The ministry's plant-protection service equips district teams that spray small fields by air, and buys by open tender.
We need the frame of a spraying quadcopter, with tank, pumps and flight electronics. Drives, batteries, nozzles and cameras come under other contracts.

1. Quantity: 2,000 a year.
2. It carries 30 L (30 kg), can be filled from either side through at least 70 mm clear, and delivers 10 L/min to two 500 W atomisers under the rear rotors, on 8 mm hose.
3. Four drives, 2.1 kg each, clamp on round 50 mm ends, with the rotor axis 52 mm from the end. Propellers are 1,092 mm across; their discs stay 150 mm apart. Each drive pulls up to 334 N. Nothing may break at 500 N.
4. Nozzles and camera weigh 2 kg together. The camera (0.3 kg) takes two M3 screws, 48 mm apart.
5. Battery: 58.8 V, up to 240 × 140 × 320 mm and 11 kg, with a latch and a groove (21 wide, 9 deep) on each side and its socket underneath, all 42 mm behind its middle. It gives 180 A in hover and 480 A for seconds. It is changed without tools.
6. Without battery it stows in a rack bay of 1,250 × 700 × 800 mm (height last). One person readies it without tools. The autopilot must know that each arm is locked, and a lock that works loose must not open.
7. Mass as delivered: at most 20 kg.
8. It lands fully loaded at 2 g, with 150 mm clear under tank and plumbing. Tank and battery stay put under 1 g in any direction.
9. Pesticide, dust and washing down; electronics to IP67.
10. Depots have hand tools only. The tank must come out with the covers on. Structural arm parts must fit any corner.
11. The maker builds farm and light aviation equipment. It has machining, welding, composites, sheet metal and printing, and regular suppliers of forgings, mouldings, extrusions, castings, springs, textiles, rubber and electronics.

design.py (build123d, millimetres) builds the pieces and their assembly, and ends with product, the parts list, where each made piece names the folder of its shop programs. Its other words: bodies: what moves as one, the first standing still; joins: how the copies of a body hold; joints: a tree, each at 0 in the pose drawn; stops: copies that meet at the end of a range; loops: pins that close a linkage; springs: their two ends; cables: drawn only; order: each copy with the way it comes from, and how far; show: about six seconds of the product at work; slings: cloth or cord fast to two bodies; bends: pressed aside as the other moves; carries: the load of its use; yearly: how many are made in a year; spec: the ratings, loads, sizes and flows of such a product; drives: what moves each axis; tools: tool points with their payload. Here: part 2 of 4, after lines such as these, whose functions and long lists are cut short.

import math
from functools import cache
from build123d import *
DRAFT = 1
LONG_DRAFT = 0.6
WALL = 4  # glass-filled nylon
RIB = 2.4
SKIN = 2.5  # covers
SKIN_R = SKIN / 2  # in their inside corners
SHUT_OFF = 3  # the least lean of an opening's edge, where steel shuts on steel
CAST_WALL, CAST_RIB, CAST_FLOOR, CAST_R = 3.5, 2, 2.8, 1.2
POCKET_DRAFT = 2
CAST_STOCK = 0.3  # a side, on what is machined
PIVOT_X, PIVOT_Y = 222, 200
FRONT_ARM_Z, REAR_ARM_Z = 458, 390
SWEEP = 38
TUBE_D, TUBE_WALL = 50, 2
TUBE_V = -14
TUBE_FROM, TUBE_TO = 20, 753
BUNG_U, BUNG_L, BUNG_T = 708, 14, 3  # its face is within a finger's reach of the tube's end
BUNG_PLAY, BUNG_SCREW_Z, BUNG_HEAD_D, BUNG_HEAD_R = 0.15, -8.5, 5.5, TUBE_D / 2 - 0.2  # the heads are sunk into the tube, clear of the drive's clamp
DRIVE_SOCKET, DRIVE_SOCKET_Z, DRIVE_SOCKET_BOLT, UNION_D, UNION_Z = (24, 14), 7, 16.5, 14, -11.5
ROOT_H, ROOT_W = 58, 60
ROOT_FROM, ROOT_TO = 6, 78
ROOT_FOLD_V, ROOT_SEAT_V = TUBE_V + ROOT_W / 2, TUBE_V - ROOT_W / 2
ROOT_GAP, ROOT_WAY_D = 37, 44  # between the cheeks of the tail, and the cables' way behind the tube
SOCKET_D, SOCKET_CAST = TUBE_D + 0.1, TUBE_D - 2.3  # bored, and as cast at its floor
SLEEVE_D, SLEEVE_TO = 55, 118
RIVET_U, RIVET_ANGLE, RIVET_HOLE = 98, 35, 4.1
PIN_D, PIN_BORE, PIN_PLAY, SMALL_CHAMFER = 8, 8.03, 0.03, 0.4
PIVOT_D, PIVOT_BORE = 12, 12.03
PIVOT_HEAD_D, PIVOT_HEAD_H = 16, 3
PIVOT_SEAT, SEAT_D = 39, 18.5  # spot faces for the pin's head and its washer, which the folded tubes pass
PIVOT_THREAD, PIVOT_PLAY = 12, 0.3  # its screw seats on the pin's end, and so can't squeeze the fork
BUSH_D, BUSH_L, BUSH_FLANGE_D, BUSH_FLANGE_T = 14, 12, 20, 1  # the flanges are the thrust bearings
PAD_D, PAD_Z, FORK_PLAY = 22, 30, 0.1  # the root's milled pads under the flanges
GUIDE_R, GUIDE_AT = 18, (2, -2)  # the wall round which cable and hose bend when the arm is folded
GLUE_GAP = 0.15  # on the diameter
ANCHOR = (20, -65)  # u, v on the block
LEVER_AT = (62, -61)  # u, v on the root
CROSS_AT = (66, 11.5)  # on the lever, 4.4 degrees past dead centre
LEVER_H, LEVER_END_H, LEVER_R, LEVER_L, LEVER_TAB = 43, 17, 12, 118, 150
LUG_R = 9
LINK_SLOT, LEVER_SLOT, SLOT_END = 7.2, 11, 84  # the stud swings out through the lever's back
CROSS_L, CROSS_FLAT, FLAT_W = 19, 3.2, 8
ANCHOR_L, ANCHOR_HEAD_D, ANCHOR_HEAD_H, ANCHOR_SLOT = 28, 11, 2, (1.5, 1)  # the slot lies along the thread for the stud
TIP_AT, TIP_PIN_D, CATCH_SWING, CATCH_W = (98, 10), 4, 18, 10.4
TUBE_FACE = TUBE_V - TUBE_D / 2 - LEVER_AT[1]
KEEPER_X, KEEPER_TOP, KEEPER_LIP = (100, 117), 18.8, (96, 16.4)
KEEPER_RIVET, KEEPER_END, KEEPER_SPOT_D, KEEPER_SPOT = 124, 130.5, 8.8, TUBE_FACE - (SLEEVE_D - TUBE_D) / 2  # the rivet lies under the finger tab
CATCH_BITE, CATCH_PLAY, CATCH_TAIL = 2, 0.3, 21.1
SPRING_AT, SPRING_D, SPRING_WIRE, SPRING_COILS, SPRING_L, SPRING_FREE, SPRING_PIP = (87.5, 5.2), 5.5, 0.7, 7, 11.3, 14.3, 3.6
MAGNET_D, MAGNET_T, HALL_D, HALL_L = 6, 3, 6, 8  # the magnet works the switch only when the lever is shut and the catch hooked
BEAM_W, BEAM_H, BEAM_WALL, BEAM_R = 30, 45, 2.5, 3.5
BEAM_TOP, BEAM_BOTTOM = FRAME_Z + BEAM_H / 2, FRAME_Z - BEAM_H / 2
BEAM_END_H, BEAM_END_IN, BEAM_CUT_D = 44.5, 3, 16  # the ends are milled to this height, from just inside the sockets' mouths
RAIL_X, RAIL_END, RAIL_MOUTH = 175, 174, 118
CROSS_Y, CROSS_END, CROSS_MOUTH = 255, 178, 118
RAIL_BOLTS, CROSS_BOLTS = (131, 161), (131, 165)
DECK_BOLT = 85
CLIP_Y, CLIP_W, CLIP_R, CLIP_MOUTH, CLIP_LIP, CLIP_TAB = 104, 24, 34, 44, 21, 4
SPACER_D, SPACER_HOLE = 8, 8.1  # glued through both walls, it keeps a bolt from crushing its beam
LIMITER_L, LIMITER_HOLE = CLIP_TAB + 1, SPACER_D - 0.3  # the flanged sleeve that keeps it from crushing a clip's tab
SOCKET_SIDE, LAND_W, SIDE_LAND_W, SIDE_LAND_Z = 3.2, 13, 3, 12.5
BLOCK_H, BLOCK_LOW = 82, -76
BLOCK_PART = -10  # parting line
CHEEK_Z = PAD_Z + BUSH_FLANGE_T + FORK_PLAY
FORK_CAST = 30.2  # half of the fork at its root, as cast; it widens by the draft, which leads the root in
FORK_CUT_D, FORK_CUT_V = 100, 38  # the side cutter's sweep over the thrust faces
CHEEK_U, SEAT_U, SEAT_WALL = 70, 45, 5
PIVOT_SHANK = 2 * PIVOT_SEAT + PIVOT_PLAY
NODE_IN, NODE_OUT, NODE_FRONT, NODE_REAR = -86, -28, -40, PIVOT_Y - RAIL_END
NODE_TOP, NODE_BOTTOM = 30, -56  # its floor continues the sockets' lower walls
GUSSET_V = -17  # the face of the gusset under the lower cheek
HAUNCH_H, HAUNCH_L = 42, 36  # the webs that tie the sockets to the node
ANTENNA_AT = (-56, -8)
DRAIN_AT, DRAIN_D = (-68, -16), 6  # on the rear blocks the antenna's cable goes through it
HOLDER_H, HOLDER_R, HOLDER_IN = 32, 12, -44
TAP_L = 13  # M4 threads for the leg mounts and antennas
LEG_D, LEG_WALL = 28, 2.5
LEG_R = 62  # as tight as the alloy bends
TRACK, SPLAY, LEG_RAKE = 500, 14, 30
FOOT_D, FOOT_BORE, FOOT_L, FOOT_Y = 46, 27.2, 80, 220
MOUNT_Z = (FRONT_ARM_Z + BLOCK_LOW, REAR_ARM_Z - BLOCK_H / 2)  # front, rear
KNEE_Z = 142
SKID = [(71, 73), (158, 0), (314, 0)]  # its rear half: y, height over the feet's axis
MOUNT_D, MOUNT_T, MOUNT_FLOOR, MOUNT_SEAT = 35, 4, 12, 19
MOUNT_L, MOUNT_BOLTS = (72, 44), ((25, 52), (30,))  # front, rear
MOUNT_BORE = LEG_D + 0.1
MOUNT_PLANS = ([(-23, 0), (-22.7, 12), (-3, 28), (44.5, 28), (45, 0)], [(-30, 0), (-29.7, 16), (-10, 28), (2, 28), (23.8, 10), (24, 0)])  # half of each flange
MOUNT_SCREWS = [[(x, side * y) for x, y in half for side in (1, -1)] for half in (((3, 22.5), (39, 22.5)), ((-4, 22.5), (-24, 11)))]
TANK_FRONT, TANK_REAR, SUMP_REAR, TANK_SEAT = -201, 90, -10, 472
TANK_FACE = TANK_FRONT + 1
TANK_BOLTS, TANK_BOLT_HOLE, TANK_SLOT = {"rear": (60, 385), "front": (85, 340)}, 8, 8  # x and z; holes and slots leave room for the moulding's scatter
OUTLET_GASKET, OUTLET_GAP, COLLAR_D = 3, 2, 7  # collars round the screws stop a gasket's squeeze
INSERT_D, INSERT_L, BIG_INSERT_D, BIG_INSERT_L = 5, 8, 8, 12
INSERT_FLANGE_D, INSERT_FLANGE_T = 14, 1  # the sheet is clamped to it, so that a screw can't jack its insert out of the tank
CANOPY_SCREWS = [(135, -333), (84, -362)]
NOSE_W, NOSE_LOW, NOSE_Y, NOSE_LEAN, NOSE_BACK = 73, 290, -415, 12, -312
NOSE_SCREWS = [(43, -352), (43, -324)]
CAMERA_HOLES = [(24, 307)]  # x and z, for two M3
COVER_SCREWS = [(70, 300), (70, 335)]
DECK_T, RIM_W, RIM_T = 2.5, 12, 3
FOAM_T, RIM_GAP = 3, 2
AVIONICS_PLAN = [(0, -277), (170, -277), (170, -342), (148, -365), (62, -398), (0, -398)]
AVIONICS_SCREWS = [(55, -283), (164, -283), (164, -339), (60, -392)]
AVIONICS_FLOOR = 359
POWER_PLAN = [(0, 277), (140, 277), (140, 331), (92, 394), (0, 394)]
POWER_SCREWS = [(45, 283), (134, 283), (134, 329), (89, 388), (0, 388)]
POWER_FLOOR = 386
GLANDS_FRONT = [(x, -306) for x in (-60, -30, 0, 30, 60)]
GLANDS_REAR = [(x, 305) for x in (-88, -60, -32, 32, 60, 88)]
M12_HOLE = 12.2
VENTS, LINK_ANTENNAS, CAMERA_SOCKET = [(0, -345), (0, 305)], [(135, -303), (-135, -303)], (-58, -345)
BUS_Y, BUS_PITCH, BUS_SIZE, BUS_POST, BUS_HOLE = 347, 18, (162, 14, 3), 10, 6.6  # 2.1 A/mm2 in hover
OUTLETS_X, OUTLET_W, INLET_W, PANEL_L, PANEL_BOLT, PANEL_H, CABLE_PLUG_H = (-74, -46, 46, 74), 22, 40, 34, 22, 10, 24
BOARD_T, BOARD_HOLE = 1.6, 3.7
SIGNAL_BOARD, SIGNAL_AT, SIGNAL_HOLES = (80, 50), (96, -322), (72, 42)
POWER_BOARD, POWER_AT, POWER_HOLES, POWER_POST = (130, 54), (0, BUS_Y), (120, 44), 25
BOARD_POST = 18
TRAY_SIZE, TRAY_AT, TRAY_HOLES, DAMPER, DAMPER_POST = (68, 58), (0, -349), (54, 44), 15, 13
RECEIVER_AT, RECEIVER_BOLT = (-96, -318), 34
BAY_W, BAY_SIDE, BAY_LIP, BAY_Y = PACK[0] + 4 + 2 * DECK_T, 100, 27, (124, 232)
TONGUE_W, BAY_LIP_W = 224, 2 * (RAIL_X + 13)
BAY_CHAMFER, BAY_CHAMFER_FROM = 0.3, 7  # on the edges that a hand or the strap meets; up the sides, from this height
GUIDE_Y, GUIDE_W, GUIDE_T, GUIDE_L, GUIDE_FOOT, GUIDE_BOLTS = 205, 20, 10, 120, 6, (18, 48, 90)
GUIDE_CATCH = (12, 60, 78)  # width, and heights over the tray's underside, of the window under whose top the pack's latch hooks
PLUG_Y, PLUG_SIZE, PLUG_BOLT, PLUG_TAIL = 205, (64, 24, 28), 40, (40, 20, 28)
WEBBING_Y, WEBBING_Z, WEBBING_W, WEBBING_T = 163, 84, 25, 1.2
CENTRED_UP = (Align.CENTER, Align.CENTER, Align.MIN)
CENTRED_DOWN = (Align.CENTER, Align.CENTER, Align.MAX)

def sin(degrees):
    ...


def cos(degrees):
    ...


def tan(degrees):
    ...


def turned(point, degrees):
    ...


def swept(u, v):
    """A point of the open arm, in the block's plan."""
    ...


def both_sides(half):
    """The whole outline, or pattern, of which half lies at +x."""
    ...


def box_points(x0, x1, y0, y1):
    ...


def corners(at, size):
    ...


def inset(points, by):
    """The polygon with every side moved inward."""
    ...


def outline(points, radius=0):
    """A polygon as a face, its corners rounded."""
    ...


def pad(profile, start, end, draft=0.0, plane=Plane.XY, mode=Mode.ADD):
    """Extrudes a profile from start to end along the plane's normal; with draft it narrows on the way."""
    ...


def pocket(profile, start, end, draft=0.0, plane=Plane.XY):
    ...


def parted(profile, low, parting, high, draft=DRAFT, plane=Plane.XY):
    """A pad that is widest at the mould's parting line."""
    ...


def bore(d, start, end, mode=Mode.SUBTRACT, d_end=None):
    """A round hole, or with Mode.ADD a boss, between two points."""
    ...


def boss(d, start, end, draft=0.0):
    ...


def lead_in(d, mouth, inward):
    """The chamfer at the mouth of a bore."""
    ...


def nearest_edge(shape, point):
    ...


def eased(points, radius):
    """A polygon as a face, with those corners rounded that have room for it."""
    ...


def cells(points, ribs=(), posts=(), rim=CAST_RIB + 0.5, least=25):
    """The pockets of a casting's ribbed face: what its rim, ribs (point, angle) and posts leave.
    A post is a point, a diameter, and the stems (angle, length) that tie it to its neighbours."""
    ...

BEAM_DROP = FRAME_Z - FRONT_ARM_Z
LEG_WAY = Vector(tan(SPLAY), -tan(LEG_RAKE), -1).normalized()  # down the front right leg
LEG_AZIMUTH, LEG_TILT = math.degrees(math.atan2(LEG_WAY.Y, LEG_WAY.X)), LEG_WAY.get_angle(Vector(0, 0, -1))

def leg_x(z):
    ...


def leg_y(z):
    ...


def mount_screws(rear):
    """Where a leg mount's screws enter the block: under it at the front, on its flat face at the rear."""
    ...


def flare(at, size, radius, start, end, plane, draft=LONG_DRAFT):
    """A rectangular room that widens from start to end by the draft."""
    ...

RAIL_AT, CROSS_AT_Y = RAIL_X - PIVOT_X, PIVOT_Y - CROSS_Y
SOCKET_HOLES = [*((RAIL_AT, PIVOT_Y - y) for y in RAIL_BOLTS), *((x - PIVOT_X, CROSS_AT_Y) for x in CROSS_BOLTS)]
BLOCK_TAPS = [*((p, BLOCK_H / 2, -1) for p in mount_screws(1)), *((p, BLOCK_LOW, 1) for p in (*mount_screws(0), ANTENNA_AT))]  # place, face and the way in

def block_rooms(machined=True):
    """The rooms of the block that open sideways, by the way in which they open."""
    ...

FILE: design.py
@cache
def hinge_block(machined=True):
    top, wall_v, (ax, ay), rooms = BLOCK_H / 2, ROOT_SEAT_V - SEAT_WALL, swept(*ANCHOR), block_rooms(machined)
    heel, floor = swept(-3, wall_v), CHEEK_Z + CAST_FLOOR
    half_w, half_h = BEAM_W / 2 + SOCKET_SIDE, BEAM_H / 2 + CAST_WALL
    nose = [(NODE_OUT - 2, NODE_REAR - 2), (-2, 20), swept(4, 18), swept(22, 14), swept(CHEEK_U, 14), swept(CHEEK_U, -40), swept(SEAT_U + 4, -41)]
    cheek = [*nose, swept(SEAT_U - 1, wall_v), heel]
    gusset = [(NODE_OUT - 2, 9.2), (-19.5, 9), swept(-6, GUSSET_V), swept(SEAT_U - 1, GUSSET_V), swept(SEAT_U - 1, wall_v), heel]
    node = [(NODE_IN, NODE_FRONT), (NODE_OUT, NODE_FRONT), (NODE_OUT, NODE_REAR), (-68, NODE_REAR), (-68.3, NODE_REAR - WALL - 3), (NODE_IN, 6)]
    holder = [(HOLDER_IN, -38), (HOLDER_IN, ay - 8), (ax - 8, ay - HOLDER_R), (ax + 6, ay - HOLDER_R), (ax + HOLDER_R, ay - 5), (ax + HOLDER_R, -60), (ax + HOLDER_R + 7, -54.5), (-30, -36)]
    ribs = [*((swept(0, v), -SWEEP) for v in (0, -17, -31)), *((swept(u, 0), 90 - SWEEP) for u in (0, 18, 35, 52))]
    upper = [(p, 9, [stem]) for p, stem in zip(mount_screws(1), ((0, 6), (180, 9), (90, 6), (-90, 5.5)))]
    lower = [(p, 8.5, stems) for p, stems in zip((*mount_screws(0), ANTENNA_AT), ([(90, 6)], [(90, 9), (-90, 8)], [], [(-90, 6)], []))]
    with BuildPart() as block:
        parted(outline(gusset), BLOCK_LOW, BLOCK_PART, 0, LONG_DRAFT)
        pocket(outline([(8, -top + 1), (-6, -top - 7), (-19, BLOCK_LOW), (-19, -90), (60, -90), (60, -top + 1)]), -100, 100, plane=Plane.XZ)
        with BuildSketch(mode=Mode.PRIVATE) as cheeks:
            add(outline(cheek))
            fillet([cheeks.vertices().sort_by_distance(corner)[0] for corner in nose[4:6]], 7)
        parted(cheeks.sketch, -top, BLOCK_PART, top, LONG_DRAFT)
        parted(outline(node), BLOCK_LOW, BLOCK_PART, top, LONG_DRAFT)
        parted(outline(holder), -HOLDER_H / 2, BLOCK_PART, HOLDER_H / 2, DRAFT)
        for socket in (box_points(RAIL_AT - half_w, RAIL_AT + half_w, NODE_REAR - 3, PIVOT_Y - RAIL_MOUTH), box_points(CROSS_MOUTH - PIVOT_X, CROSS_END - PIVOT_X + CAST_FLOOR, CROSS_AT_Y - half_w, CROSS_AT_Y + half_w)):
            parted(outline(socket), BEAM_DROP - half_h, BLOCK_PART, BEAM_DROP + half_h, LONG_DRAFT)
        # Webs over and under the sockets
        for way, end, height in ((1, top, HAUNCH_H), (-1, BLOCK_LOW, BEAM_DROP - half_h - BLOCK_LOW - 1)):
            foot = BEAM_DROP + way * half_h
            flank = half_w - abs(foot - BLOCK_PART) * tan(LONG_DRAFT) - CAST_WALL / 2 - 0.05
            for x, root_y, length in (*((RAIL_AT + side * flank, NODE_REAR, HAUNCH_L) for side in (1, -1)), (NODE_IN + 4, NODE_FRONT, 2 * (SOCKET_SIDE - half_w))):
                behind = root_y - math.copysign(2, length)
                with BuildPart(mode=Mode.PRIVATE) as web:
                    pad(outline(corners((x, root_y), (CAST_WALL, 2 * HAUNCH_L + 4))), foot - way, end, LONG_DRAFT)
                    side = [(behind, foot - way), (root_y + length, foot - way), (root_y + length, foot), (behind, foot + way * height)]
                    pad(outline(side), x - WALL, x + WALL, plane=Plane.YZ, mode=Mode.INTERSECT)
                add(web.part)
        add([room for way in rooms.values() for room in way], mode=Mode.SUBTRACT)
        # Ribbed faces
        pivot, grid = ((0, 0), PAD_D, [(-SWEEP, 1)]), lambda xs, ys: [*(((x, 0), 90) for x in xs), *(((0, y), 0) for y in ys)]
        face = [(NODE_OUT - 1.5, NODE_REAR - 2.2), *nose[1:4], swept(CHEEK_U - 4, 14), swept(CHEEK_U, 10), swept(CHEEK_U, -36), swept(CHEEK_U - 4, -40), nose[-1]]
        pocket(cells([*face, swept(SEAT_U - 1, wall_v + 1), (NODE_OUT - 1.5, -39)], ribs, [pivot]), top, floor, POCKET_DRAFT)
        pocket(cells(node, grid([post[0][0] for post in upper[2:]], [post[0][1] for post in upper[:2]]), upper, rim=3), top, floor, POCKET_DRAFT)
        pocket(cells(node, grid((ANTENNA_AT[0],), (ANTENNA_AT[1],)), lower, rim=3.2), BLOCK_LOW, NODE_BOTTOM - WALL, POCKET_DRAFT)
        hollow = [(NODE_OUT - 3, 9.2), *gusset[1:3], swept(SEAT_U + 0.6, GUSSET_V), swept(SEAT_U + 0.6, wall_v), (NODE_OUT - 3, -38)]
        pocket(cells(hollow, [(swept(0, -28), -SWEEP), (swept(0, -37.5), -SWEEP)], lower[2:3], rim=2.8), BLOCK_LOW, -floor, DRAFT)
        pocket(cells([*face[:-1], swept(SEAT_U - 2, -41), swept(SEAT_U - 2, GUSSET_V - 1.5), swept(-7, GUSSET_V - 1.5), (-20.5, 7), (NODE_OUT - 1.5, 7.2)], [ribs[0], *ribs[2:]], [pivot]), -top, -floor, POCKET_DRAFT)
        for side in (1, -1):
            pocket(eased([(HOLDER_IN + 3, -41), (HOLDER_IN + 3, ay - 5), (ax - 8, ay - 6), (ax - 7.5, ay + 3), (ax - 3, ay + 7.5), (ax + 9.5, ay + 7.5), (ax + 9.5, ay + 12), (-28.5, -41)], CAST_R), side * HOLDER_H / 2, side * (LINK_SLOT / 2 + 3.2), POCKET_DRAFT)
            pocket(eased([(HOLDER_IN + 3.6, -41.7), (HOLDER_IN + 3.6, ay - 3.5), (ax - 11.8, ay - 3.5), (ax - 11.8, ay + 8.7), (ax + 1.5, ay + 16.5), (-29, -41.7)], CAST_R), side * (LINK_SLOT / 2 + 3.2), side * CAST_FLOOR / 2, POCKET_DRAFT)
        # Holes are cored short and tapered; the machined ones are then drilled, and reamed or tapped
        bore(DRAIN_D + 0.5, (*DRAIN_AT, NODE_BOTTOM - WALL), (*DRAIN_AT, NODE_BOTTOM), d_end=DRAIN_D)
        for side in (1, -1):
            stock = 0 if machined else CAST_STOCK
            bore(SEAT_D - 2 * stock, (0, 0, side * top), (0, 0, side * (PIVOT_SEAT + stock)), d_end=stock and SEAT_D - 3 * stock)
            for at, d, outer, inner in (((0, 0), PIVOT_BORE, PIVOT_SEAT + stock, FORK_CAST), ((ax, ay), PIN_BORE, HOLDER_H / 2, LINK_SLOT / 2)):
                if machined:
                    bore(d, (*at, side * outer), (*at, side * inner))
                    add(lead_in(d, (*at, side * outer), (0, 0, -side)), mode=Mode.SUBTRACT)
                else:
                    bore(d - 2 * CAST_STOCK - 0.2, (*at, side * outer), (*at, side * inner), d_end=d - 2 * CAST_STOCK - 0.9)
        for (x, y), z, way in BLOCK_TAPS:
            if machined:
                bore(4, (x, y, z), (x, y, z + way * TAP_L))
                bore(3.3, (x, y, z), (x, y, z + way * (TAP_L + 2.5)))
            else:
                bore(3.1, (x, y, z), (x, y, z + way * 8), d_end=2.6)
        if machined:
            bore(FORK_CUT_D, (*swept(0, FORK_CUT_V), -CHEEK_Z), (*swept(0, FORK_CUT_V), CHEEK_Z))
            for x, y in SOCKET_HOLES:
                bore(5.5, (x, y, BEAM_DROP - half_h), (x, y, BEAM_DROP + half_h))
    return block.part


def make_hinge_block_right():
    return hinge_block()


def make_hinge_block_left():
    right = hinge_block()
    with BuildPart() as block:
        add(right.mirror(Plane.YZ))
    return block.part


ROOT_SIDE = [(-60, -ROOT_H / 2), (ROOT_TO - 0.5, -ROOT_H / 2), (ROOT_TO, 0), (ROOT_TO - 0.5, ROOT_H / 2), (-60, ROOT_H / 2)]
SEAT_CORNER = turned((ROOT_FOLD_V, 0), 206)  # where the tail's round ends


def rivet_places():
    """On the sleeve, with z out of it."""
    ways = [Vector(0, -cos(RIVET_ANGLE), side * sin(RIVET_ANGLE)) for side in (1, -1)]
    return [Plane(Vector(RIVET_U, TUBE_V, 0) + way * SLEEVE_D / 2, z_dir=way).location for way in ways]


@cache
def root_rooms(machined=True):
    """The rooms of the arm root that open sideways, by the way in which they open."""
    def along(d, u0, u1, d_end=None):
        plane = Plane((u0, TUBE_V, 0), z_dir=(1, 0, 0))
        return Solid.make_cone(d / 2, d_end / 2, u1 - u0, plane) if d_end else Solid.make_cylinder(d / 2, u1 - u0, plane)

    socket = along(SOCKET_D, TUBE_FROM, SLEEVE_TO + 40) if machined else along(SOCKET_CAST, TUBE_FROM, SLEEVE_TO + 40, SOCKET_D + 0.15)
    back, (guide_u, guide_v), hub = TUBE_FROM - CAST_WALL, GUIDE_AT, GUIDE_R - CAST_FLOOR
    sides = {}
    for name, face, way, top in (("+Y", ROOT_FOLD_V, 1, 26), ("-Y", ROOT_SEAT_V, -1, 20.5)):
        with BuildPart(mode=Mode.PRIVATE) as pockets:
            for u0, u1 in ((20, 36.5), (38.5, 55.5), (57.5, 75)):
                for z0, z1 in ((-top if u0 > 30 else -26, -12), (12, top if u0 > 30 else 26), (-10, -1), (1, 10)):
                    pad(outline(box_points(u0, u1, z0, z1), CAST_R), -face, -TUBE_V - way * 10, POCKET_DRAFT, Plane.XZ)
            add(along(SLEEVE_D - 0.2, 0, 100), mode=Mode.SUBTRACT)
        sides[name] = pockets.solids()
    # The tail is open on both sides of the cable's guide, which is a quarter round
    with BuildPart(mode=Mode.PRIVATE) as outer:
        add(flare(((back - 60) / 2, 0), (back + 60, ROOT_GAP), 2, -guide_v, 70, Plane.XZ, DRAFT))
        with BuildSketch(Plane.XY.offset(-ROOT_H / 2)):
            with Locations(GUIDE_AT):
                Circle(GUIDE_R)
            add(outline([GUIDE_AT, (guide_u, guide_v - GUIDE_R), (guide_u + 6, guide_v - GUIDE_R + 0.6), (back + 2, guide_v - GUIDE_R + 5), (back + 2, guide_v)]))
        extrude(amount=ROOT_H, mode=Mode.SUBTRACT)
    with BuildPart(mode=Mode.PRIVATE) as inner:
        add(flare(((back - 60) / 2, 0), (back + 60, ROOT_GAP), 2, -guide_v + hub, -40, Plane.XZ, DRAFT))
        with BuildSketch(Plane.XY.offset(-ROOT_H / 2)):
            with Locations(GUIDE_AT):
                Circle(hub)
            add(outline(box_points(guide_u, back + 10, -40, 40)), mode=Mode.SUBTRACT)
            add(outline([(guide_u, guide_v - hub), (guide_u + 6, guide_v - hub + 0.6), (back - 0.5, guide_v - hub + 4.5), (back, 40), (-60, 40), (-60, guide_v), GUIDE_AT]))
        extrude(amount=ROOT_H, mode=Mode.INTERSECT)
    with BuildPart(mode=Mode.PRIVATE) as way_in:
        add(along(ROOT_WAY_D, back - 1, TUBE_FROM, ROOT_WAY_D + 0.3))
        pad(outline(box_points(0, TUBE_FROM, guide_v - GUIDE_R + 3, 40)), -ROOT_H, ROOT_H, mode=Mode.SUBTRACT)
    return {"+X": [socket, lead_in(SOCKET_D, (SLEEVE_TO, TUBE_V, 0), (-1, 0, 0)), way_in.part], "+Y": [*sides["+Y"], inner.part], "-Y": [*sides["-Y"], outer.part]}


def root_body():
    """The root's block; its front face is drafted from the middle."""
    with BuildPart(mode=Mode.PRIVATE) as body:
        with BuildSketch():
            with BuildLine():
                Polyline((0, ROOT_FOLD_V), (ROOT_TO + 1, ROOT_FOLD_V), (ROOT_TO + 1, ROOT_SEAT_V), (ROOT_FROM, ROOT_SEAT_V), SEAT_CORNER)
                RadiusArc(SEAT_CORNER, (0, ROOT_FOLD_V), ROOT_FOLD_V)
            make_face()
        extrude(amount=ROOT_H / 2, both=True)
        pad(outline(ROOT_SIDE), -80, 80, plane=Plane.XZ, mode=Mode.INTERSECT)
    return body.part


@cache
def make_arm_root(machined=True):
    top, (lever_u, lever_v), rooms = ROOT_H / 2, LEVER_AT, root_rooms(machined)
    lug = [(SEAT_U + 4, ROOT_SEAT_V + 2), (lever_u - LUG_R, lever_v - 4), (lever_u - 4, lever_v - LUG_R), (lever_u + 4, lever_v - LUG_R), (lever_u + LUG_R, lever_v - 4), (ROOT_TO - 3, ROOT_SEAT_V + 2)]
    with BuildPart() as root:
        add(root_body())
        boss(SLEEVE_D, (ROOT_TO - 2, TUBE_V, 0), (SLEEVE_TO, TUBE_V, 0))
        for side in (1, -1):
            pad(outline(lug, 1.5), side * (LEVER_H / 2 + 0.2), side * top, DRAFT)
            boss(PAD_D, (0, 0, side * top), (0, 0, side * (PAD_Z if machined else PAD_Z + CAST_STOCK)), 5)
        pocket(outline([(ROOT_SEAT_V, -21.9), (ROOT_SEAT_V, 21.9), (-80, 22.5), (-80, -22.5)]), SEAT_U, ROOT_TO, plane=Plane.YZ)
        add([room for way in rooms.values() for room in way], mode=Mode.SUBTRACT)
        for side in (1, -1):
            pocket(eased([(16.5, -14), (-7, -14), (7.5, -41), (16.5, -41)], CAST_R), side * top, side * (ROOT_GAP / 2 + WALL), POCKET_DRAFT)
            pocket(outline(box_points(38.5, 75, ROOT_SEAT_V + 2.5, -26), CAST_R), side * top, side * (top - 4.5), POCKET_DRAFT)
            pocket(eased([(52.4, ROOT_SEAT_V - 1), (72, ROOT_SEAT_V - 1), (69.4, -56), (66, -54), (58, -54), (55.6, -56)], CAST_R), side * top, side * (top - 3), POCKET_DRAFT)
            for at, d, face, cored in (((0, 0), BUSH_D, PAD_Z, ROOT_GAP / 2), (LEVER_AT, PIN_D, top, top - 5.5)):  # cored, then reamed
                if machined:
                    bore(d, (*at, side * face), (*at, side * (ROOT_GAP / 2 - 1)))
                    add(lead_in(d, (*at, side * face), (0, 0, -side)), mode=Mode.SUBTRACT)
                else:
                    bore(d - 2 * CAST_STOCK - 0.2, (*at, side * (face + CAST_STOCK)), (*at, side * cored), d_end=d - 2 * CAST_STOCK - 0.9)
        for place in rivet_places() if machined else ():
            add(place * Solid.make_cylinder(RIVET_HOLE / 2, 6, Plane((0, 0, -5))), mode=Mode.SUBTRACT)
    return root.part


LEVER_INNER = [(0, LEVER_R), (28, 17.5), (56, 18), (62, 19.5), (KEEPER_X[0] - 4, 19.5), (KEEPER_X[0] - 1, KEEPER_TOP), (LEVER_L, KEEPER_TOP)]  # the side toward the tube
LEVER_OUTER = [(0, -LEVER_R), (CROSS_AT[0], -0.5), (LEVER_L, 4.5)]
LEVER_HOLES = [((0, 0), PIN_BORE), (CROSS_AT, PIN_BORE), (TIP_AT, TIP_PIN_D)]
LEVER_BACK = 2.6


def lever_floor(x):
    """A point on the floor of the lever's channel, beyond the cross pin."""
    (x0, y0), (x1, y1) = LEVER_OUTER[1:]
    return (x, y0 + LEVER_BACK + (y1 - y0) * (x - x0) / (x1 - x0))


@cache
def lever_rooms():
    """The lever's channel, open toward the tube."""
    slot, rib = LEVER_SLOT / 2, LEVER_SLOT / 2 + 2.1
    with BuildPart(mode=Mode.PRIVATE) as rooms:
        pad(outline(box_points(52, LEVER_L + 5, -slot - 0.2, slot + 0.2)), -24, 12, LONG_DRAFT, Plane.XZ)
        for side in (1, -1):
            pad(outline([(-9.2, side * (rib - 1)), (44, side * (rib - 1)), (50, side * rib), (58.5, side * rib), (58.5, side * (rib + 2)), (14, side * 18.4), (-9.2, side * 18.4)]), -24, 12, LONG_DRAFT, Plane.XZ)
        pad(outline([(-25, -9), *((x, y + LEVER_BACK) for x, y in LEVER_OUTER[:2]), lever_floor(LEVER_L + 5), (LEVER_L + 5, 30), (-25, 30)]), -30, 30, mode=Mode.INTERSECT)
        pad(outline(box_points(-20, SLOT_END, -LINK_SLOT / 2 - 0.4, LINK_SLOT / 2 + 0.4)), -24, 16, LONG_DRAFT, Plane.XZ)
        x, y = SPRING_AT  # the spring's seat and pip
        bore(SPRING_D + 0.7, (x, 0, 0), (x, y, 0), d_end=SPRING_D + 0.3)
        bore(SPRING_PIP, (x, y, 0), (x, y + 2, 0), d_end=SPRING_PIP - 0.6)
    return rooms.part


def lever_plan():
    """Its end leans, because the channel's core shuts off there."""
    (x, y), lean = LEVER_OUTER[-1], tan(SHUT_OFF)
    with BuildSketch(mode=Mode.PRIVATE) as plan:
        Polygon(*LEVER_OUTER, *LEVER_INNER[::-1], align=None)
        Circle(LEVER_R)
        add(outline([(x, KEEPER_TOP), (x - (KEEPER_TOP - y + 1) * lean, y - 1), (x + 1, y - 1)]), mode=Mode.SUBTRACT)
    return plan.sketch


def make_lock_lever(drilled=True):
    rooms, plan = lever_rooms(), lever_plan()
    with BuildPart() as lever:
        extrude(plan, amount=LEVER_H, both=True)
        side = [(-14, LEVER_H / 2), (14, LEVER_H / 2), (74, LEVER_END_H / 2 + 0.5), (LEVER_L + 1, LEVER_END_H / 2)]
        pad(outline([*side, *((x, -z) for x, z in side[::-1])]), -20, 14, LONG_DRAFT, Plane.XZ, Mode.INTERSECT)
        add(rooms, mode=Mode.SUBTRACT)
        for at, d in LEVER_HOLES if drilled else ():
            bore(d, (*at, -LEVER_H), (*at, LEVER_H))
    return lever.part


def make_lever_tip():
    """The safety catch. Its toe hooks behind the keeper's lip; at rest its arm lies on the lever's floor, and pressed, its heel does."""
    (pin_x, pin_y), (spring_x, seat), lip = TIP_AT, SPRING_AT, KEEPER_LIP[0]
    heel = Vector(*turned(tuple(Vector(*lever_floor(93)) - Vector(*TIP_AT)), -CATCH_SWING)) + Vector(*TIP_AT)
    hook, tail, shank = KEEPER_TOP + CATCH_PLAY, seat + SPRING_L, lip - 0.7
    arm = [(heel.X, heel.Y), (pin_x - 2, pin_y - 4.2), (pin_x + 2, pin_y - 4.1), lever_floor(LEVER_L - 3), lever_floor(LEVER_L + 1), (LEVER_L + 3, 4), (LEVER_L + 7, 4), (LEVER_L + 7, 7), (LEVER_L, 10.5), (pin_x + 2, pin_y + 4.2)]
    toe = [(shank, pin_y + 4.6), (shank, hook), (lip + CATCH_BITE, hook), (lip + CATCH_BITE, hook + 0.6), (lip - 0.2, CATCH_TAIL), (spring_x - 4.5, CATCH_TAIL), (spring_x - 4.5, tail), (spring_x + 3.6, tail)]
    with BuildPart() as tip:
        parted(outline([*arm, *toe]), -CATCH_W / 2, 0, CATCH_W / 2)
        parted(outline([(LEVER_L + 2.5, 3.5), (LEVER_TAB, 0.5), (LEVER_TAB, 4.7), (LEVER_L + 2.5, 8)], 1.8), -8, 0, 8)
        bore(SPRING_PIP, (spring_x, tail + 0.5, 0), (spring_x, tail - 2, 0), Mode.ADD, SPRING_PIP - 0.6)
        bore(MAGNET_D + GLUE_GAP, (spring_x, CATCH_TAIL, 0), (spring_x, CATCH_TAIL - MAGNET_T, 0))
        bore(TIP_PIN_D + 0.2, (*TIP_AT, -CATCH_W), (*TIP_AT, CATCH_W))
        for side in (1, -1):
            pocket(outline([(pin_x + 4, pin_y - 2.2), (pin_x + 12, pin_y - 1.8), (pin_x + 12, pin_y + 0.4), (pin_x + 4, pin_y + 2)], 0.6), side * CATCH_W / 2, side * 1.2, DRAFT)
    return tip.part


def make_catch_keeper():
    """Glued and riveted to the tube; the shut lever lies on its top."""
    (start, end), (lip, crest) = KEEPER_X, KEEPER_LIP
    half = [(start, LEVER_END_H / 2), (end, LEVER_END_H / 2), (KEEPER_END, CATCH_W / 2)]
    with BuildPart() as keeper:
        pad(eased([*half, *((x, -z) for x, z in half[::-1])], 1.5), -KEEPER_TOP, -TUBE_FACE - 2, DRAFT, Plane.XZ)
        pad(outline([(lip, KEEPER_TOP), (lip + 0.05, KEEPER_TOP - 0.6), (lip + 2.5, crest), (start + 4, crest), (start + 6, KEEPER_TOP)]), -CATCH_W / 2, CATCH_W / 2)
        bore(TUBE_D + 0.06, (start - 1, TUBE_FACE + TUBE_D / 2, 0), (KEEPER_END + 1, TUBE_FACE + TUBE_D / 2, 0))
        bore(KEEPER_SPOT_D, (KEEPER_RIVET, crest, 0), (KEEPER_RIVET, KEEPER_SPOT, 0))
        bore(RIVET_HOLE, (KEEPER_RIVET, crest, 0), (KEEPER_RIVET, TUBE_FACE + 1, 0))
    return keeper.part


def make_catch_spring():
    with BuildPart() as spring:
        Cylinder(SPRING_D / 2, SPRING_L, align=CENTRED_UP)
        Hole(SPRING_D / 2 - SPRING_WIRE)
    return spring.part


def headed_pin(d, length, head_d, head_h, top):
    """Its head stands on z = top."""
    with BuildPart() as pin:
        with Locations((0, 0, top)):
            Cylinder(head_d / 2, head_h, align=CENTRED_UP)
            Cylinder((d - PIN_PLAY) / 2, length, align=CENTRED_DOWN)
        chamfer([pin.edges().sort_by(Axis.Z)[k] for k in (0, -1)], SMALL_CHAMFER)
    return pin.part


def make_pivot_pin():
    blank = headed_pin(PIVOT_D, PIVOT_SHANK, PIVOT_HEAD_D, PIVOT_HEAD_H, 0)
    with BuildPart() as pin:
        add(blank)
        bore(6, (0, 0, -PIVOT_SHANK), (0, 0, PIVOT_THREAD - PIVOT_SHANK))
        bore(5, (0, 0, -PIVOT_SHANK), (0, 0, PIVOT_THREAD + 3 - PIVOT_SHANK))
    return pin.part


def make_anchor_pin():
    """It hangs by its head, with its thread at the stud's height."""
    blank, top, (slot_w, slot_deep) = headed_pin(PIN_D, ANCHOR_L, ANCHOR_HEAD_D, ANCHOR_HEAD_H, HOLDER_H / 2), HOLDER_H / 2 + ANCHOR_HEAD_H, ANCHOR_SLOT
    with BuildPart() as pin:
        add(blank)
        bore(4, (-PIN_D, 0, 0), (PIN_D, 0, 0))
        pocket(outline(corners((0, 0), (2 * ANCHOR_HEAD_D, slot_w))), top, top - slot_deep)
    return pin.part


def make_cross_pin():
    with BuildPart() as pin:
        Cylinder((PIN_D - PIN_PLAY) / 2, CROSS_L)
        chamfer(pin.edges().filter_by(GeomType.CIRCLE), SMALL_CHAMFER)
        bore(4.2, (-PIN_D, 0, 0), (PIN_D, 0, 0))
        for side in (1, -1):  # the stud's end bears on one flat, its screw's head on the other
            pocket(outline(box_points(side * PIN_D, side * CROSS_FLAT, -PIN_D, PIN_D)), -FLAT_W / 2, FLAT_W / 2)
    return pin.part


CLIP_BOLT = (RAIL_X - PIVOT_X + TUBE_V, BEAM_TOP - FRONT_ARM_Z)  # where the bolt enters the rail


def make_arm_clip():
    """About the folded tube, whose axis is z here; y is up at the rear clip, and the rail lies at -x."""
    face, top = CLIP_BOLT[0] + BEAM_W / 2, CLIP_BOLT[1]
    back = [(face, top - BEAM_H), (face + 5, top - BEAM_H), (-8, -CLIP_R + 1), (-12, CLIP_R - 3), (face + 6, 22), (face, top + CLIP_TAB)]
    with BuildPart() as clip:
        with BuildSketch() as body:
            Circle(CLIP_R)
            add(outline(back))
            add(outline(box_points(face - BEAM_W + 3, face + 1, top, top + CLIP_TAB)))
            add(outline(box_points(0, CLIP_LIP, -29, 29)))
            add(outline(box_points(CLIP_LIP, 60, -60, 60)), mode=Mode.SUBTRACT)
            Circle(TUBE_D / 2 + 0.1, mode=Mode.SUBTRACT)
            add(outline([(0, -CLIP_MOUTH / 2), (13.5, -CLIP_MOUTH / 2), (CLIP_LIP, -26), (CLIP_LIP, 26), (13.5, CLIP_MOUTH / 2), (0, CLIP_MOUTH / 2)]), mode=Mode.SUBTRACT)
        parted(body.sketch, -CLIP_W / 2, 0, CLIP_W / 2)
        spokes = [[turned((r, 0), a + da) for r, da in ((28, -10), (32.2, -10), (32.2, 10), (28, 10))] for a in range(70, 300, 24)]
        webs = [[(face + 3, 0), (-35.5, 1), (-33, 13), (-25, 24), (face + 7.5, 20)], [(face + 3, -3), (-35.5, -3), (-31, -19), (face + 3, -24)], [(face + 3, -27), (-29, -22), (-13, -33.2), (face + 4, -53), (face + 3, -50)]]
        for side in (1, -1):
            pocket(Compound([outline(p) for p in (*spokes, *webs)]), side * CLIP_W / 2, side * 2, DRAFT)
        bore(LIMITER_HOLE, (CLIP_BOLT[0], top - 1, 0), (CLIP_BOLT[0], top + 8, 0))
    return clip.part


def make_tube_bung(drilled=True):
    """A bulkhead, screwed into an arm tube, for the drive's socket and the hose's union; z = 0 is its outer face."""
    d = TUBE_D - 2 * TUBE_WALL - BUNG_PLAY
    with BuildPart() as bung:
        boss(d, (0, 0, 0), (0, 0, -BUNG_L), LONG_DRAFT)
        bore(d - 2 * RIB - 0.3, (0, 0, -BUNG_L), (0, 0, -BUNG_T), d_end=d - 2 * RIB - 0.7)
        boss(UNION_D + 2 * RIB, (0, UNION_Z, -BUNG_T), (0, UNION_Z, -BUNG_T - 5), DRAFT)
        for side in (1, -1):
            x = side * DRIVE_SOCKET_BOLT
            boss(7.6, (x, DRIVE_SOCKET_Z, -BUNG_T), (x, DRIVE_SOCKET_Z, -10.5), DRAFT)
            bore(2.9, (x, DRIVE_SOCKET_Z, 0), (x, DRIVE_SOCKET_Z, -8.5), d_end=2.6)
            pad(outline(corners((side * 19.85, 0), (4.1, 8))), -BUNG_T, -BUNG_L, DRAFT)  # thickens the wall for an M3 thread
            if drilled:
                bore(3, (side * 16, 0, BUNG_SCREW_Z), (side * TUBE_D / 2, 0, BUNG_SCREW_Z))
        pocket(outline(corners((0, DRIVE_SOCKET_Z), [size + 0.4 for size in DRIVE_SOCKET]), 3), 0, -BUNG_T)
        bore(UNION_D + GLUE_GAP, (0, UNION_Z, 0), (0, UNION_Z, -BUNG_T - 5), d_end=UNION_D + GLUE_GAP + 0.2)
    return bung.part

# ---------------------------------------------------------------- frame

def beam(half_length, mouth, holes):
    flat_from = mouth + BEAM_END_IN
    with BuildPart() as tube:
        with BuildSketch(Plane.YZ):
            RectangleRounded(BEAM_W, BEAM_H, BEAM_R)
            RectangleRounded(BEAM_W - 2 * BEAM_WALL, BEAM_H - 2 * BEAM_WALL, BEAM_R - BEAM_WALL, mode=Mode.SUBTRACT)
        extrude(amount=half_length, both=True)
        with BuildSketch(Plane.XZ):
            with GridLocations(2 * half_length, BEAM_END_H + BEAM_CUT_D, 2, 2):
                SlotCenterToCenter(2 * (half_length - flat_from), BEAM_CUT_D)
        extrude(amount=BEAM_W, both=True, mode=Mode.SUBTRACT)
        with Locations(*((side * x, 0) for x in holes for side in (1, -1))):
            Hole(SPACER_HOLE / 2)
    return tube.part


RAIL_HOLES, CROSS_HOLES = (CLIP_Y, *RAIL_BOLTS), (DECK_BOLT, *CROSS_BOLTS)


def make_side_rail():
    return beam(RAIL_END, RAIL_MOUTH, RAIL_HOLES)


def make_crossbeam():
    return beam(CROSS_END, CROSS_MOUTH, CROSS_HOLES)


def flange(plane, width, height, way):
    """A flange bent from the sheet's edge, which is the plane's origin; x runs out of the sheet, y is up, and way is 1 up or -1 down."""
    r, mid = DECK_T, DECK_T / 2 + way * 1.5 * DECK_T
    with BuildSketch(mode=Mode.PRIVATE) as section:
        with Locations((0, mid)):
            Circle(r + DECK_T)
            Circle(r, mode=Mode.SUBTRACT)
        add(outline(box_points(0, 10, mid, mid - way * 10)), mode=Mode.INTERSECT)
        add(outline(box_points(r, r + DECK_T, mid, DECK_T / 2 + way * (height - DECK_T / 2))))
    pad(section.sketch, -width / 2, width / 2, plane=plane)


def drill_sheet(holes, thickness=DECK_T):
    for (x, y), d in holes:
        bore(d, (x, y, 0), (x, y, thickness))


CLINCH_HOLE, BLIND_HOLE = 5.4, 6.4
FRONT_DECK = both_sides([*AVIONICS_PLAN[:0:-1], (TONGUE_W / 2, AVIONICS_PLAN[0][1]), (TONGUE_W / 2, BEAM_W / 2 - CROSS_Y)])
FRONT_DECK_HOLES = [*((p, 5.5) for p in both_sides([(DECK_BOLT, -CROSS_Y)])), *((p, CLINCH_HOLE) for p in both_sides(AVIONICS_SCREWS)), *((p, M12_HOLE) for p in (*GLANDS_FRONT, *LINK_ANTENNAS, VENTS[0]))]
REAR_DECK = both_sides([(POWER_PLAN[1][0], CROSS_Y + BEAM_W / 2 + 6), *POWER_PLAN[2:-1]][::-1] + [(TONGUE_W / 2, CROSS_Y + BEAM_W / 2 + 5), (TONGUE_W / 2, CROSS_Y - BEAM_W / 2)])
REAR_DECK_HOLES = [*((p, 5.5) for p in both_sides([(DECK_BOLT, CROSS_Y)])), *((p, CLINCH_HOLE) for p in both_sides(POWER_SCREWS)), *((p, BLIND_HOLE) for p in both_sides(COVER_SCREWS))]
TRAY_LOW = BEAM_BOTTOM - DECK_T
BAY_BEND_X, BAY_BEND_Y, BRACKET_BEND_Y = BAY_W / 2 - 2 * DECK_T, TANK_REAR + INSERT_FLANGE_T + 2 * DECK_T, TANK_FACE - INSERT_FLANGE_T - 2 * DECK_T
BAY_HOLES = [*((p, 5.5) for p in both_sides([(RAIL_X, CLIP_Y), (DECK_BOLT, CROSS_Y)])), *((p, CLINCH_HOLE) for p in both_sides([(PLUG_BOLT, PLUG_Y)])), *(((x, 150), 50) for x in (-70, 0, 70))]
BRACKET_W, BRACKET_H = 2 * (DECK_BOLT + 15), BEAM_BOTTOM - TANK_BOLTS["front"][1] + 12


BAY_EAR = [(BAY_LIP_W / 2, BAY_BEND_Y), (BAY_LIP_W / 2, CLIP_Y + 12), (RAIL_X - 25, CLIP_Y + 12), (BAY_BEND_X - 3, BAY_Y[0] - 3)]
BAY_TONGUE = [(BAY_BEND_X, BAY_Y[1]), (TONGUE_W / 2, BAY_Y[1]), (TONGUE_W / 2, CROSS_Y + BEAM_W / 2)]
BAY_OPEN_EDGES = {"right ear": BAY_EAR, "tongue": both_sides(BAY_TONGUE), "left ear": both_sides(BAY_EAR)[len(BAY_EAR):]}


def bay_floor():
    edge = [*BAY_EAR, (BAY_BEND_X - 3, BAY_Y[0]), (BAY_BEND_X, BAY_Y[0]), *BAY_TONGUE]
    return outline(both_sides(edge)) - outline(corners((0, PLUG_Y), [size + 1 for size in PLUG_TAIL[:2]]), 3)


def bay_side_holes():
    """In a side's own plane: y, and the height over the tray's underside."""
    return [*(Pos(GUIDE_Y, z) * Circle(CLINCH_HOLE / 2) for z in GUIDE_BOLTS), Pos(WEBBING_Y, WEBBING_Z) * SlotOverall(WEBBING_W + 5, 4)]


def bracket_plate():
    slots = [Pos(side * DECK_BOLT, -CROSS_Y) * SlotCenterToCenter(TANK_SLOT, 5.5, rotation=90) for side in (1, -1)]
    return outline(box_points(-BRACKET_W / 2, BRACKET_W / 2, -CROSS_Y - BEAM_W / 2, BRACKET_BEND_Y)) - [*slots, Pos(0, -CROSS_Y + 15) * SlotOverall(130, 36)]


def lip_holes(end):
    """In the plane of the lip that holds that end of the tank: x, and the depth under the beams."""
    x, z = TANK_BOLTS[end]
    return [*(Pos(side * x, BEAM_BOTTOM - z) * Circle(TANK_BOLT_HOLE / 2) for side in (1, -1)), *([Pos(0, BRACKET_H / 2 + 2) * SlotOverall(130, 40)] if end == "front" else [])]


def make_front_deck():
    with BuildPart() as deck:
        pad(outline(FRONT_DECK), 0, DECK_T)
        drill_sheet(FRONT_DECK_HOLES)
    return deck.part


def make_rear_deck():
    with BuildPart() as deck:
        pad(outline(REAR_DECK), 0, DECK_T)
        drill_sheet(REAR_DECK_HOLES)
    return deck.part


LIP_PLANE = Plane((0, 0, DECK_T), x_dir=(1, 0, 0), z_dir=(0, 1, 0))


def make_battery_tray():
    floor, side_holes, tank_holes = bay_floor(), Compound(bay_side_holes()), Compound(lip_holes("rear"))
    with BuildPart() as tray:
        pad(floor, 0, DECK_T)
        chamfer([nearest_edge(tray.part, (Vector(a) + b) / 2) for path in BAY_OPEN_EDGES.values() for a, b in zip(path, path[1:])], BAY_CHAMFER)
        flange(Plane((0, BAY_BEND_Y, 0), x_dir=(0, -1, 0), z_dir=(-1, 0, 0)), BAY_LIP_W, BAY_LIP, -1)
        for side in (1, -1):
            flange(Plane((side * BAY_BEND_X, sum(BAY_Y) / 2, 0), x_dir=(side, 0, 0), z_dir=(0, -side, 0)), BAY_Y[1] - BAY_Y[0], BAY_SIDE, 1)
        pocket(side_holes, -BAY_W, BAY_W, plane=Plane.YZ)
        pocket(tank_holes, 0, BAY_BEND_Y, plane=LIP_PLANE)
        drill_sheet(BAY_HOLES)
        levels = tray.edges().group_by(Axis.Z)
        chamfer([*levels[0], *levels[-1]], BAY_CHAMFER)
        lip_ends, side_fronts = [(BAY_LIP_W / 2, BAY_BEND_Y - 2 * DECK_T)], [(BAY_W / 2 - inward, BAY_Y[0]) for inward in (0, DECK_T)]
        for upright, low, high in ((lip_ends, -BAY_LIP, -DECK_T), (side_fronts, BAY_CHAMFER_FROM, BAY_SIDE)):  # these chamfers stop at the bends
            with BuildSketch(Plane.XY.offset(low)):
                with Locations(*both_sides(upright)):
                    RegularPolygon(BAY_CHAMFER, 4)
            extrude(amount=high - low, mode=Mode.SUBTRACT)
    return tray.part


def make_tank_bracket():
    """Holds the tank's front; it slides on the deck's bolts until it lies against the tank's inserts."""
    plate_, tank_holes = bracket_plate(), Compound(lip_holes("front"))
    with BuildPart() as bracket:
        pad(plate_, 0, DECK_T)
        flange(Plane.YZ.shift_origin((0, BRACKET_BEND_Y, 0)), BRACKET_W, BRACKET_H, -1)
        pocket(tank_holes, BRACKET_BEND_Y, 0, plane=LIP_PLANE)
    return bracket.part


def make_battery_guide():
    """A rail that runs in the pack's groove, with a lead-in at its top. Its back lies on z = 0, and y is the height over the tray's underside."""
    half, top, (catch_w, catch_low, catch_top) = GUIDE_W / 2, GUIDE_FOOT + GUIDE_L, GUIDE_CATCH
    with BuildPart() as guide:
        pad(outline([(-half, GUIDE_FOOT), (half, GUIDE_FOOT), (half, top - 16), (half - 5, top), (5 - half, top), (-half, top - 16)], 1.5), 0, GUIDE_T, DRAFT)
        pocket(outline([(top - 16, GUIDE_T), (top + 1, 3), (top + 1, GUIDE_T)]), -half, half, plane=Plane.YZ)
        pocket(outline(box_points(-catch_w / 2, catch_w / 2, catch_low, catch_top), 1), GUIDE_T, 0, DRAFT)
        low, middle, high = GUIDE_BOLTS
        for y0, y1, deep in ((low + 7, middle - 7, GUIDE_T - 3), (high + 7, top - 15, GUIDE_T - 3), (top - 12.5, top - 6, 3)):
            pocket(outline(box_points(4 - half, half - 4, y0, y1), 1.5), 0, deep, DRAFT)
        for y, y0, y1 in ((low, GUIDE_FOOT + 3, low + 4.5), (middle, middle - 4.5, catch_low - 3), (high, catch_top + 3.5, high + 4.5)):
            pocket(outline(box_points(3 - half, half - 3, y0, y1), 1.5), GUIDE_T, 3, DRAFT)
            bore(4.5, (0, y, 0), (0, y, 3))
    return guide.part


def tub(plan, floor, screws):
    """A box that hangs under a deck by its rim; z = 0 is the underside of its floor."""
    height, plan = BEAM_TOP - RIM_GAP - floor, both_sides(plan[1:-1])
    pad(outline(inset(plan, RIM_W), 8), height, 0, DRAFT)
    pad(outline(plan, 5), height - RIM_T, height, DRAFT)
    pocket(outline(inset(plan, RIM_W + SKIN), 8 - SKIN), height, SKIN, DRAFT)
    underside, floor_top, rim = faces().filter_by(Plane.XY).sort_by(Axis.Z)[:3]
    fillet([*floor_top.edges(), *rim.inner_wires()[0].edges()], SKIN_R)
    fillet(edges().group_by(Axis.Z)[0], SKIN_R + SKIN)
    for x, y in both_sides(screws):
        boss(COLLAR_D, (x, y, height), (x, y, height + RIM_GAP), DRAFT)
        bore(4.5, (x, y, height - RIM_T), (x, y, height + RIM_GAP))


def post(x, y, height, from_below=False):
    """A boss on a box's floor for a 3.5 thread-forming screw."""
    boss(7.6, (x, y, SKIN), (x, y, height), LONG_DRAFT)
    mouth, floor = (0, height - 2) if from_below else (height, height - 14.5)
    bore(2.9, (x, y, mouth), (x, y, floor), d_end=2.6)
    if height > BOARD_POST:  # cored from below
        bore(4, (x, y, 0), (x, y, floor - SKIN), d_end=3.6)


RECEIVER_HOLES = [(RECEIVER_AT[0] + side * RECEIVER_BOLT, RECEIVER_AT[1]) for side in (1, -1)]


def make_avionics_box():
    with BuildPart() as box:
        tub(AVIONICS_PLAN, AVIONICS_FLOOR, AVIONICS_SCREWS)
        for x, y in both_sides([*CANOPY_SCREWS, *NOSE_SCREWS]):
            post(x, y, 14, from_below=True)
        for x, y in [*corners(SIGNAL_AT, SIGNAL_HOLES), *RECEIVER_HOLES]:
            post(x, y, BOARD_POST)
        for x, y in corners(TRAY_AT, TRAY_HOLES):  # blind, for the dampers' inserts
            boss(9.4, (x, y, SKIN), (x, y, DAMPER_POST), LONG_DRAFT)
            bore(INSERT_D, (x, y, DAMPER_POST), (x, y, SKIN))
        drill_sheet([(CAMERA_SOCKET, M12_HOLE)], SKIN)
    return box.part


PANELS = [*((x, OUTLET_W) for x in OUTLETS_X), (0, INLET_W)]  # the four drives' outlets, then the pack's inlet
PANEL_SCREWS = [(x, BUS_Y + side * PANEL_BOLT) for x, width in PANELS for side in (1, -1)]


def make_power_box():
    with BuildPart() as box:
        tub(POWER_PLAN, POWER_FLOOR, POWER_SCREWS)
        for x, y in corners(POWER_AT, POWER_HOLES):
            post(x, y, POWER_POST)
        for x, y in PANEL_SCREWS:
            post(x, y, 14, from_below=True)
        for x, width in PANELS:
            pocket(outline(corners((x, BUS_Y), (width - 3.6, PANEL_L - 3.6)), 2), 0, SKIN)
        drill_sheet([(p, M12_HOLE) for p in (*GLANDS_REAR, VENTS[1])], SKIN)
    return box.part


def make_busbar():
    with BuildPart() as bar:
        Box(*BUS_SIZE, align=CENTRED_UP)
        drill_sheet([((x, 0), BUS_HOLE) for x, width in PANELS], BUS_SIZE[2])
    return bar.part


def rim_gasket(plan, screws):
    plan = both_sides(plan[1:-1])
    with BuildPart() as gasket:
        pad(outline(plan, 5), 0, FOAM_T)
        pocket(outline(inset(plan, RIM_W + SKIN), 5), 0, FOAM_T)
        drill_sheet([(p, COLLAR_D) for p in both_sides(screws)], FOAM_T)
    return gasket.part


def make_avionics_gasket():
    return rim_gasket(AVIONICS_PLAN, AVIONICS_SCREWS)


def make_power_gasket():
    return rim_gasket(POWER_PLAN, POWER_SCREWS)


def plate(size, holes, d, thickness, radius):
    with BuildPart() as sheet:
        with BuildSketch():
            RectangleRounded(*size, radius)
            with GridLocations(*holes, 2, 2):
                Circle(d / 2, mode=Mode.SUBTRACT)
        extrude(amount=thickness)
    return sheet.part


def make_controller_tray():
    return plate(TRAY_SIZE, TRAY_HOLES, 4.5, DECK_T, 6)


def make_signal_board():
    return plate(SIGNAL_BOARD, SIGNAL_HOLES, BOARD_HOLE, BOARD_T, 2)


def make_power_board():
    return plate(POWER_BOARD, POWER_HOLES, BOARD_HOLE, BOARD_T, 3)


NOSE_FACE = Plane((0, NOSE_Y, NOSE_LOW), x_dir=(1, 0, 0), z_dir=(0, -cos(NOSE_LEAN), sin(NOSE_LEAN)))
NOSE_DEPTH, NOSE_ARM, NOSE_HOLLOW = 17, 317, -382
NOSE_R = 1.5  # in all inside corners


def nose_cells():
    """The pockets of the ribbed face that takes the camera."""
    columns = [(-NOSE_W / 2 + 3.2, -14.4), (-12.4, 12.4), (14.4, NOSE_W / 2 - 3.2)]
    with BuildPart(mode=Mode.PRIVATE) as pockets:
        for rows in (((1.5, 5.5), (7.5, 28)), ((30, 51), (53, 65))):
            if pockets.part:  # the lower rows end at the leaning back wall, the upper ones at the arm's hollow
                split(bisect_by=NOSE_FACE.offset(3 - NOSE_DEPTH))
            for z0, z1 in rows:
                for x0, x1 in columns:
                    pad(outline(box_points(x0, x1, NOSE_LOW + z0, NOSE_LOW + z1)), 2 - NOSE_Y, 3 - NOSE_HOLLOW, LONG_DRAFT, Plane.XZ)
        fillet(pockets.edges().filter_by_position(Axis.Y, NOSE_Y, 0), NOSE_R)
        for x, z in both_sides(CAMERA_HOLES):
            bore(3.6, (x, NOSE_Y + NOSE_DEPTH, z), (x, NOSE_Y + NOSE_DEPTH + 4.8, z), Mode.ADD, 3.4)
    return pockets.part


def make_nose_bracket():
    top, back = AVIONICS_FLOOR, NOSE_DEPTH / cos(NOSE_LEAN)
    lean = lambda z: NOSE_Y + (z - NOSE_LOW) * tan(NOSE_LEAN)
    side = [(NOSE_Y, NOSE_LOW), (NOSE_Y + back, NOSE_LOW - back * sin(NOSE_LEAN) * cos(NOSE_LEAN) + 2), (lean(NOSE_ARM) + back, NOSE_ARM), (NOSE_BACK - 16, NOSE_ARM - 4), (NOSE_BACK, NOSE_ARM + 14), (NOSE_BACK + 1, top), (lean(top), top)]
    with BuildPart() as bracket:
        pad(outline(box_points(-NOSE_W / 2, NOSE_W / 2, -500, -250)), top, NOSE_LOW - 10, LONG_DRAFT)
        pad(outline(side), -NOSE_W, NOSE_W, plane=Plane.YZ, mode=Mode.INTERSECT)
        fillet(nearest_edge(bracket.part, (0, *side[2])), NOSE_R)
        with BuildPart(mode=Mode.PRIVATE) as hollow:
            for x0, x1 in ((-NOSE_W / 2 + 3, -1.2), (1.2, NOSE_W / 2 - 3)):
                pad(outline(box_points(x0, x1, NOSE_HOLLOW, NOSE_BACK - 2)), top, NOSE_ARM - 4, LONG_DRAFT)
            pad(outline([(-420, NOSE_ARM + 4), (NOSE_BACK - 17.5, NOSE_ARM - 1), (NOSE_BACK - 1, NOSE_ARM + 17.5), (NOSE_BACK, top), (-420, top)]), -NOSE_W, NOSE_W, plane=Plane.YZ, mode=Mode.INTERSECT)
            fillet(hollow.edges().filter_by_position(Axis.Z, NOSE_LOW, top - 1), NOSE_R)
        add(hollow.part, mode=Mode.SUBTRACT)
        for x, y in both_sides(NOSE_SCREWS):  # ears
            pad(outline(corners((x * 0.95, y), (13, 12)), 2), top, top - 3, DRAFT)
            fillet(nearest_edge(bracket.part, (math.copysign(NOSE_W / 2, x), y, top - 3)), NOSE_R)
            bore(4, (x, y, top - 3), (x, y, top))
        add(nose_cells(), mode=Mode.SUBTRACT)
        pad(outline(box_points(-10, 10, NOSE_Y + 1, NOSE_Y + 5)), NOSE_LOW + 1, NOSE_LOW - 3, 2 * DRAFT)  # the camera's hook
    return bracket.part


# ---------------------------------------------------------------- landing gear

def leg_point(rear, z):
    """On the upper straight of the right leg."""
    return Vector(leg_x(z), leg_y(z) * (1 if rear else -1), z)


def mount_place(side, rear):
    top, way = leg_point(rear, MOUNT_Z[rear]), Vector(side * LEG_WAY.X, LEG_WAY.Y * (-1 if rear else 1), 0)
    return Plane((side * top.X, top.Y, top.Z), x_dir=way, z_dir=(0, 0, 1)).location


def down_mount(s, across=0):
    return Vector(s * sin(LEG_TILT), across, -s * cos(LEG_TILT))


def leg_place(side):
    return Plane((side * TRACK / 2, 0, FOOT_D / 2), x_dir=(0, 1, 0), z_dir=(cos(SPLAY), 0, side * sin(SPLAY))).location


def leg_corners():
    ends = [[leg_point(rear, MOUNT_Z[rear] - MOUNT_FLOOR * cos(LEG_TILT)), leg_point(rear, KNEE_Z)] for rear in (0, 1)]
    front, rear = ([(p.Y, (p.Z - FOOT_D / 2) / cos(SPLAY)) for p in end] for end in ends)
    return [*front, *((y, z / cos(SPLAY)) for y, z in sorted(both_sides(SKID))), *rear[::-1]]


def leg_holes(side):
    """Across the tube's ends, for the mounts' bolts: from and to."""
    return [[(leg_place(side).inverse() * mount_place(side, rear) * Pos(down_mount(s, across))).position for across in (-LEG_D / 2 - 1, LEG_D / 2 + 1)] for rear in (0, 1) for s in MOUNT_BOLTS[rear]]


def leg(side):
    with BuildPart() as loop:
        with BuildLine() as path:
            FilletPolyline(*leg_corners(), radius=LEG_R)
        with BuildSketch(Plane(path.line @ 0, z_dir=path.line % 0)):
            Circle(LEG_D / 2)
            Circle(LEG_D / 2 - LEG_WALL, mode=Mode.SUBTRACT)
        sweep(path=path.line)
        for start, end in leg_holes(side):
            bore(4.2, start, end)
    return loop.part


def make_leg_right():
    return leg(1)


def make_leg_left():
    return leg(-1)


def mount_socket(rear, machined=True):
    """The room for the leg's end, which is cored and then bored, and the hollow above it."""
    plane, depth = Plane(down_mount(MOUNT_FLOOR), x_dir=(0, 1, 0), z_dir=down_mount(1)), MOUNT_L[rear] - MOUNT_FLOOR
    mouth = MOUNT_BORE / 2 - CAST_STOCK
    socket = Solid.make_cylinder(MOUNT_BORE / 2, depth, plane) if machined else Solid.make_cone(mouth - depth * tan(LONG_DRAFT), mouth, depth, plane)
    return [socket, lead_in(MOUNT_BORE, down_mount(MOUNT_L[rear]), down_mount(-1)), Solid.make_cone(LEG_D / 2 - 2.8, LEG_D / 2 - 2, 22, plane.offset(-22))]


def leg_mount(rear, machined=True):
    length, spot = MOUNT_L[rear], lambda s, n: (s * sin(LEG_TILT) + n * cos(LEG_TILT), n * sin(LEG_TILT) - s * cos(LEG_TILT))
    half = MOUNT_PLANS[rear]
    heel, toe, fin = half[0][0], half[-1][0], MOUNT_D / 2 + 2
    with BuildPart() as mount:
        boss(MOUNT_D, down_mount(-12), down_mount(length))
        fins = [(heel, 0), (toe, 0), spot(toe * sin(LEG_TILT) + 10, toe * cos(LEG_TILT)), spot(length - 3, fin), spot(length - 3, -fin), spot(4, -fin), (heel, -MOUNT_T)]
        parted(outline(fins), -1.5, 0, 1.5, plane=Plane.XZ)
        with BuildSketch() as flange_plan:
            add(outline([*half, *((x, -y) for x, y in half[-2:0:-1])]))
            fillet([corner for corner in flange_plan.vertices() if abs(corner.Y) > 1], 3)
        extrude(amount=-MOUNT_T - 0.3)
        for s in MOUNT_BOLTS[rear]:
            for side in (1, -1):
                boss(11, down_mount(s, side * 12), down_mount(s, side * MOUNT_SEAT), DRAFT)
        with BuildPart(mode=Mode.PRIVATE) as under:  # draft under the flange
            pad(outline([(-30, -MOUNT_T + 0.02), (0, -MOUNT_T - 0.3), (30, -MOUNT_T + 0.02), (30, -6), (-30, -6)]), -50, 50, plane=Plane.YZ)
            bore(MOUNT_D, down_mount(-12), down_mount(length))
            pocket(outline(box_points(-50, 50, -1.5, 1.5)), 0, -10)
        add(under.part, mode=Mode.SUBTRACT)
        split(bisect_by=Plane.XY, keep=Keep.BOTTOM)
        add(mount_socket(rear, machined), mode=Mode.SUBTRACT)
        for s in MOUNT_BOLTS[rear] if machined else ():
            bore(4.3, down_mount(s, -MOUNT_D), down_mount(s, MOUNT_D))
        for x, y in MOUNT_SCREWS[rear] if machined else ():
            bore(4.5, (x, y, 0), (x, y, -MOUNT_T - 0.3))
    return mount.part


def make_front_leg_mount():
    return leg_mount(0)


def make_rear_leg_mount():
    return leg_mount(1)


TEE_LEAN = math.degrees(math.asin(LEG_WAY.X))  # of the leg against the square to its brace
TEE_UP = Vector(sin(TEE_LEAN), cos(TEE_LEAN), 0)
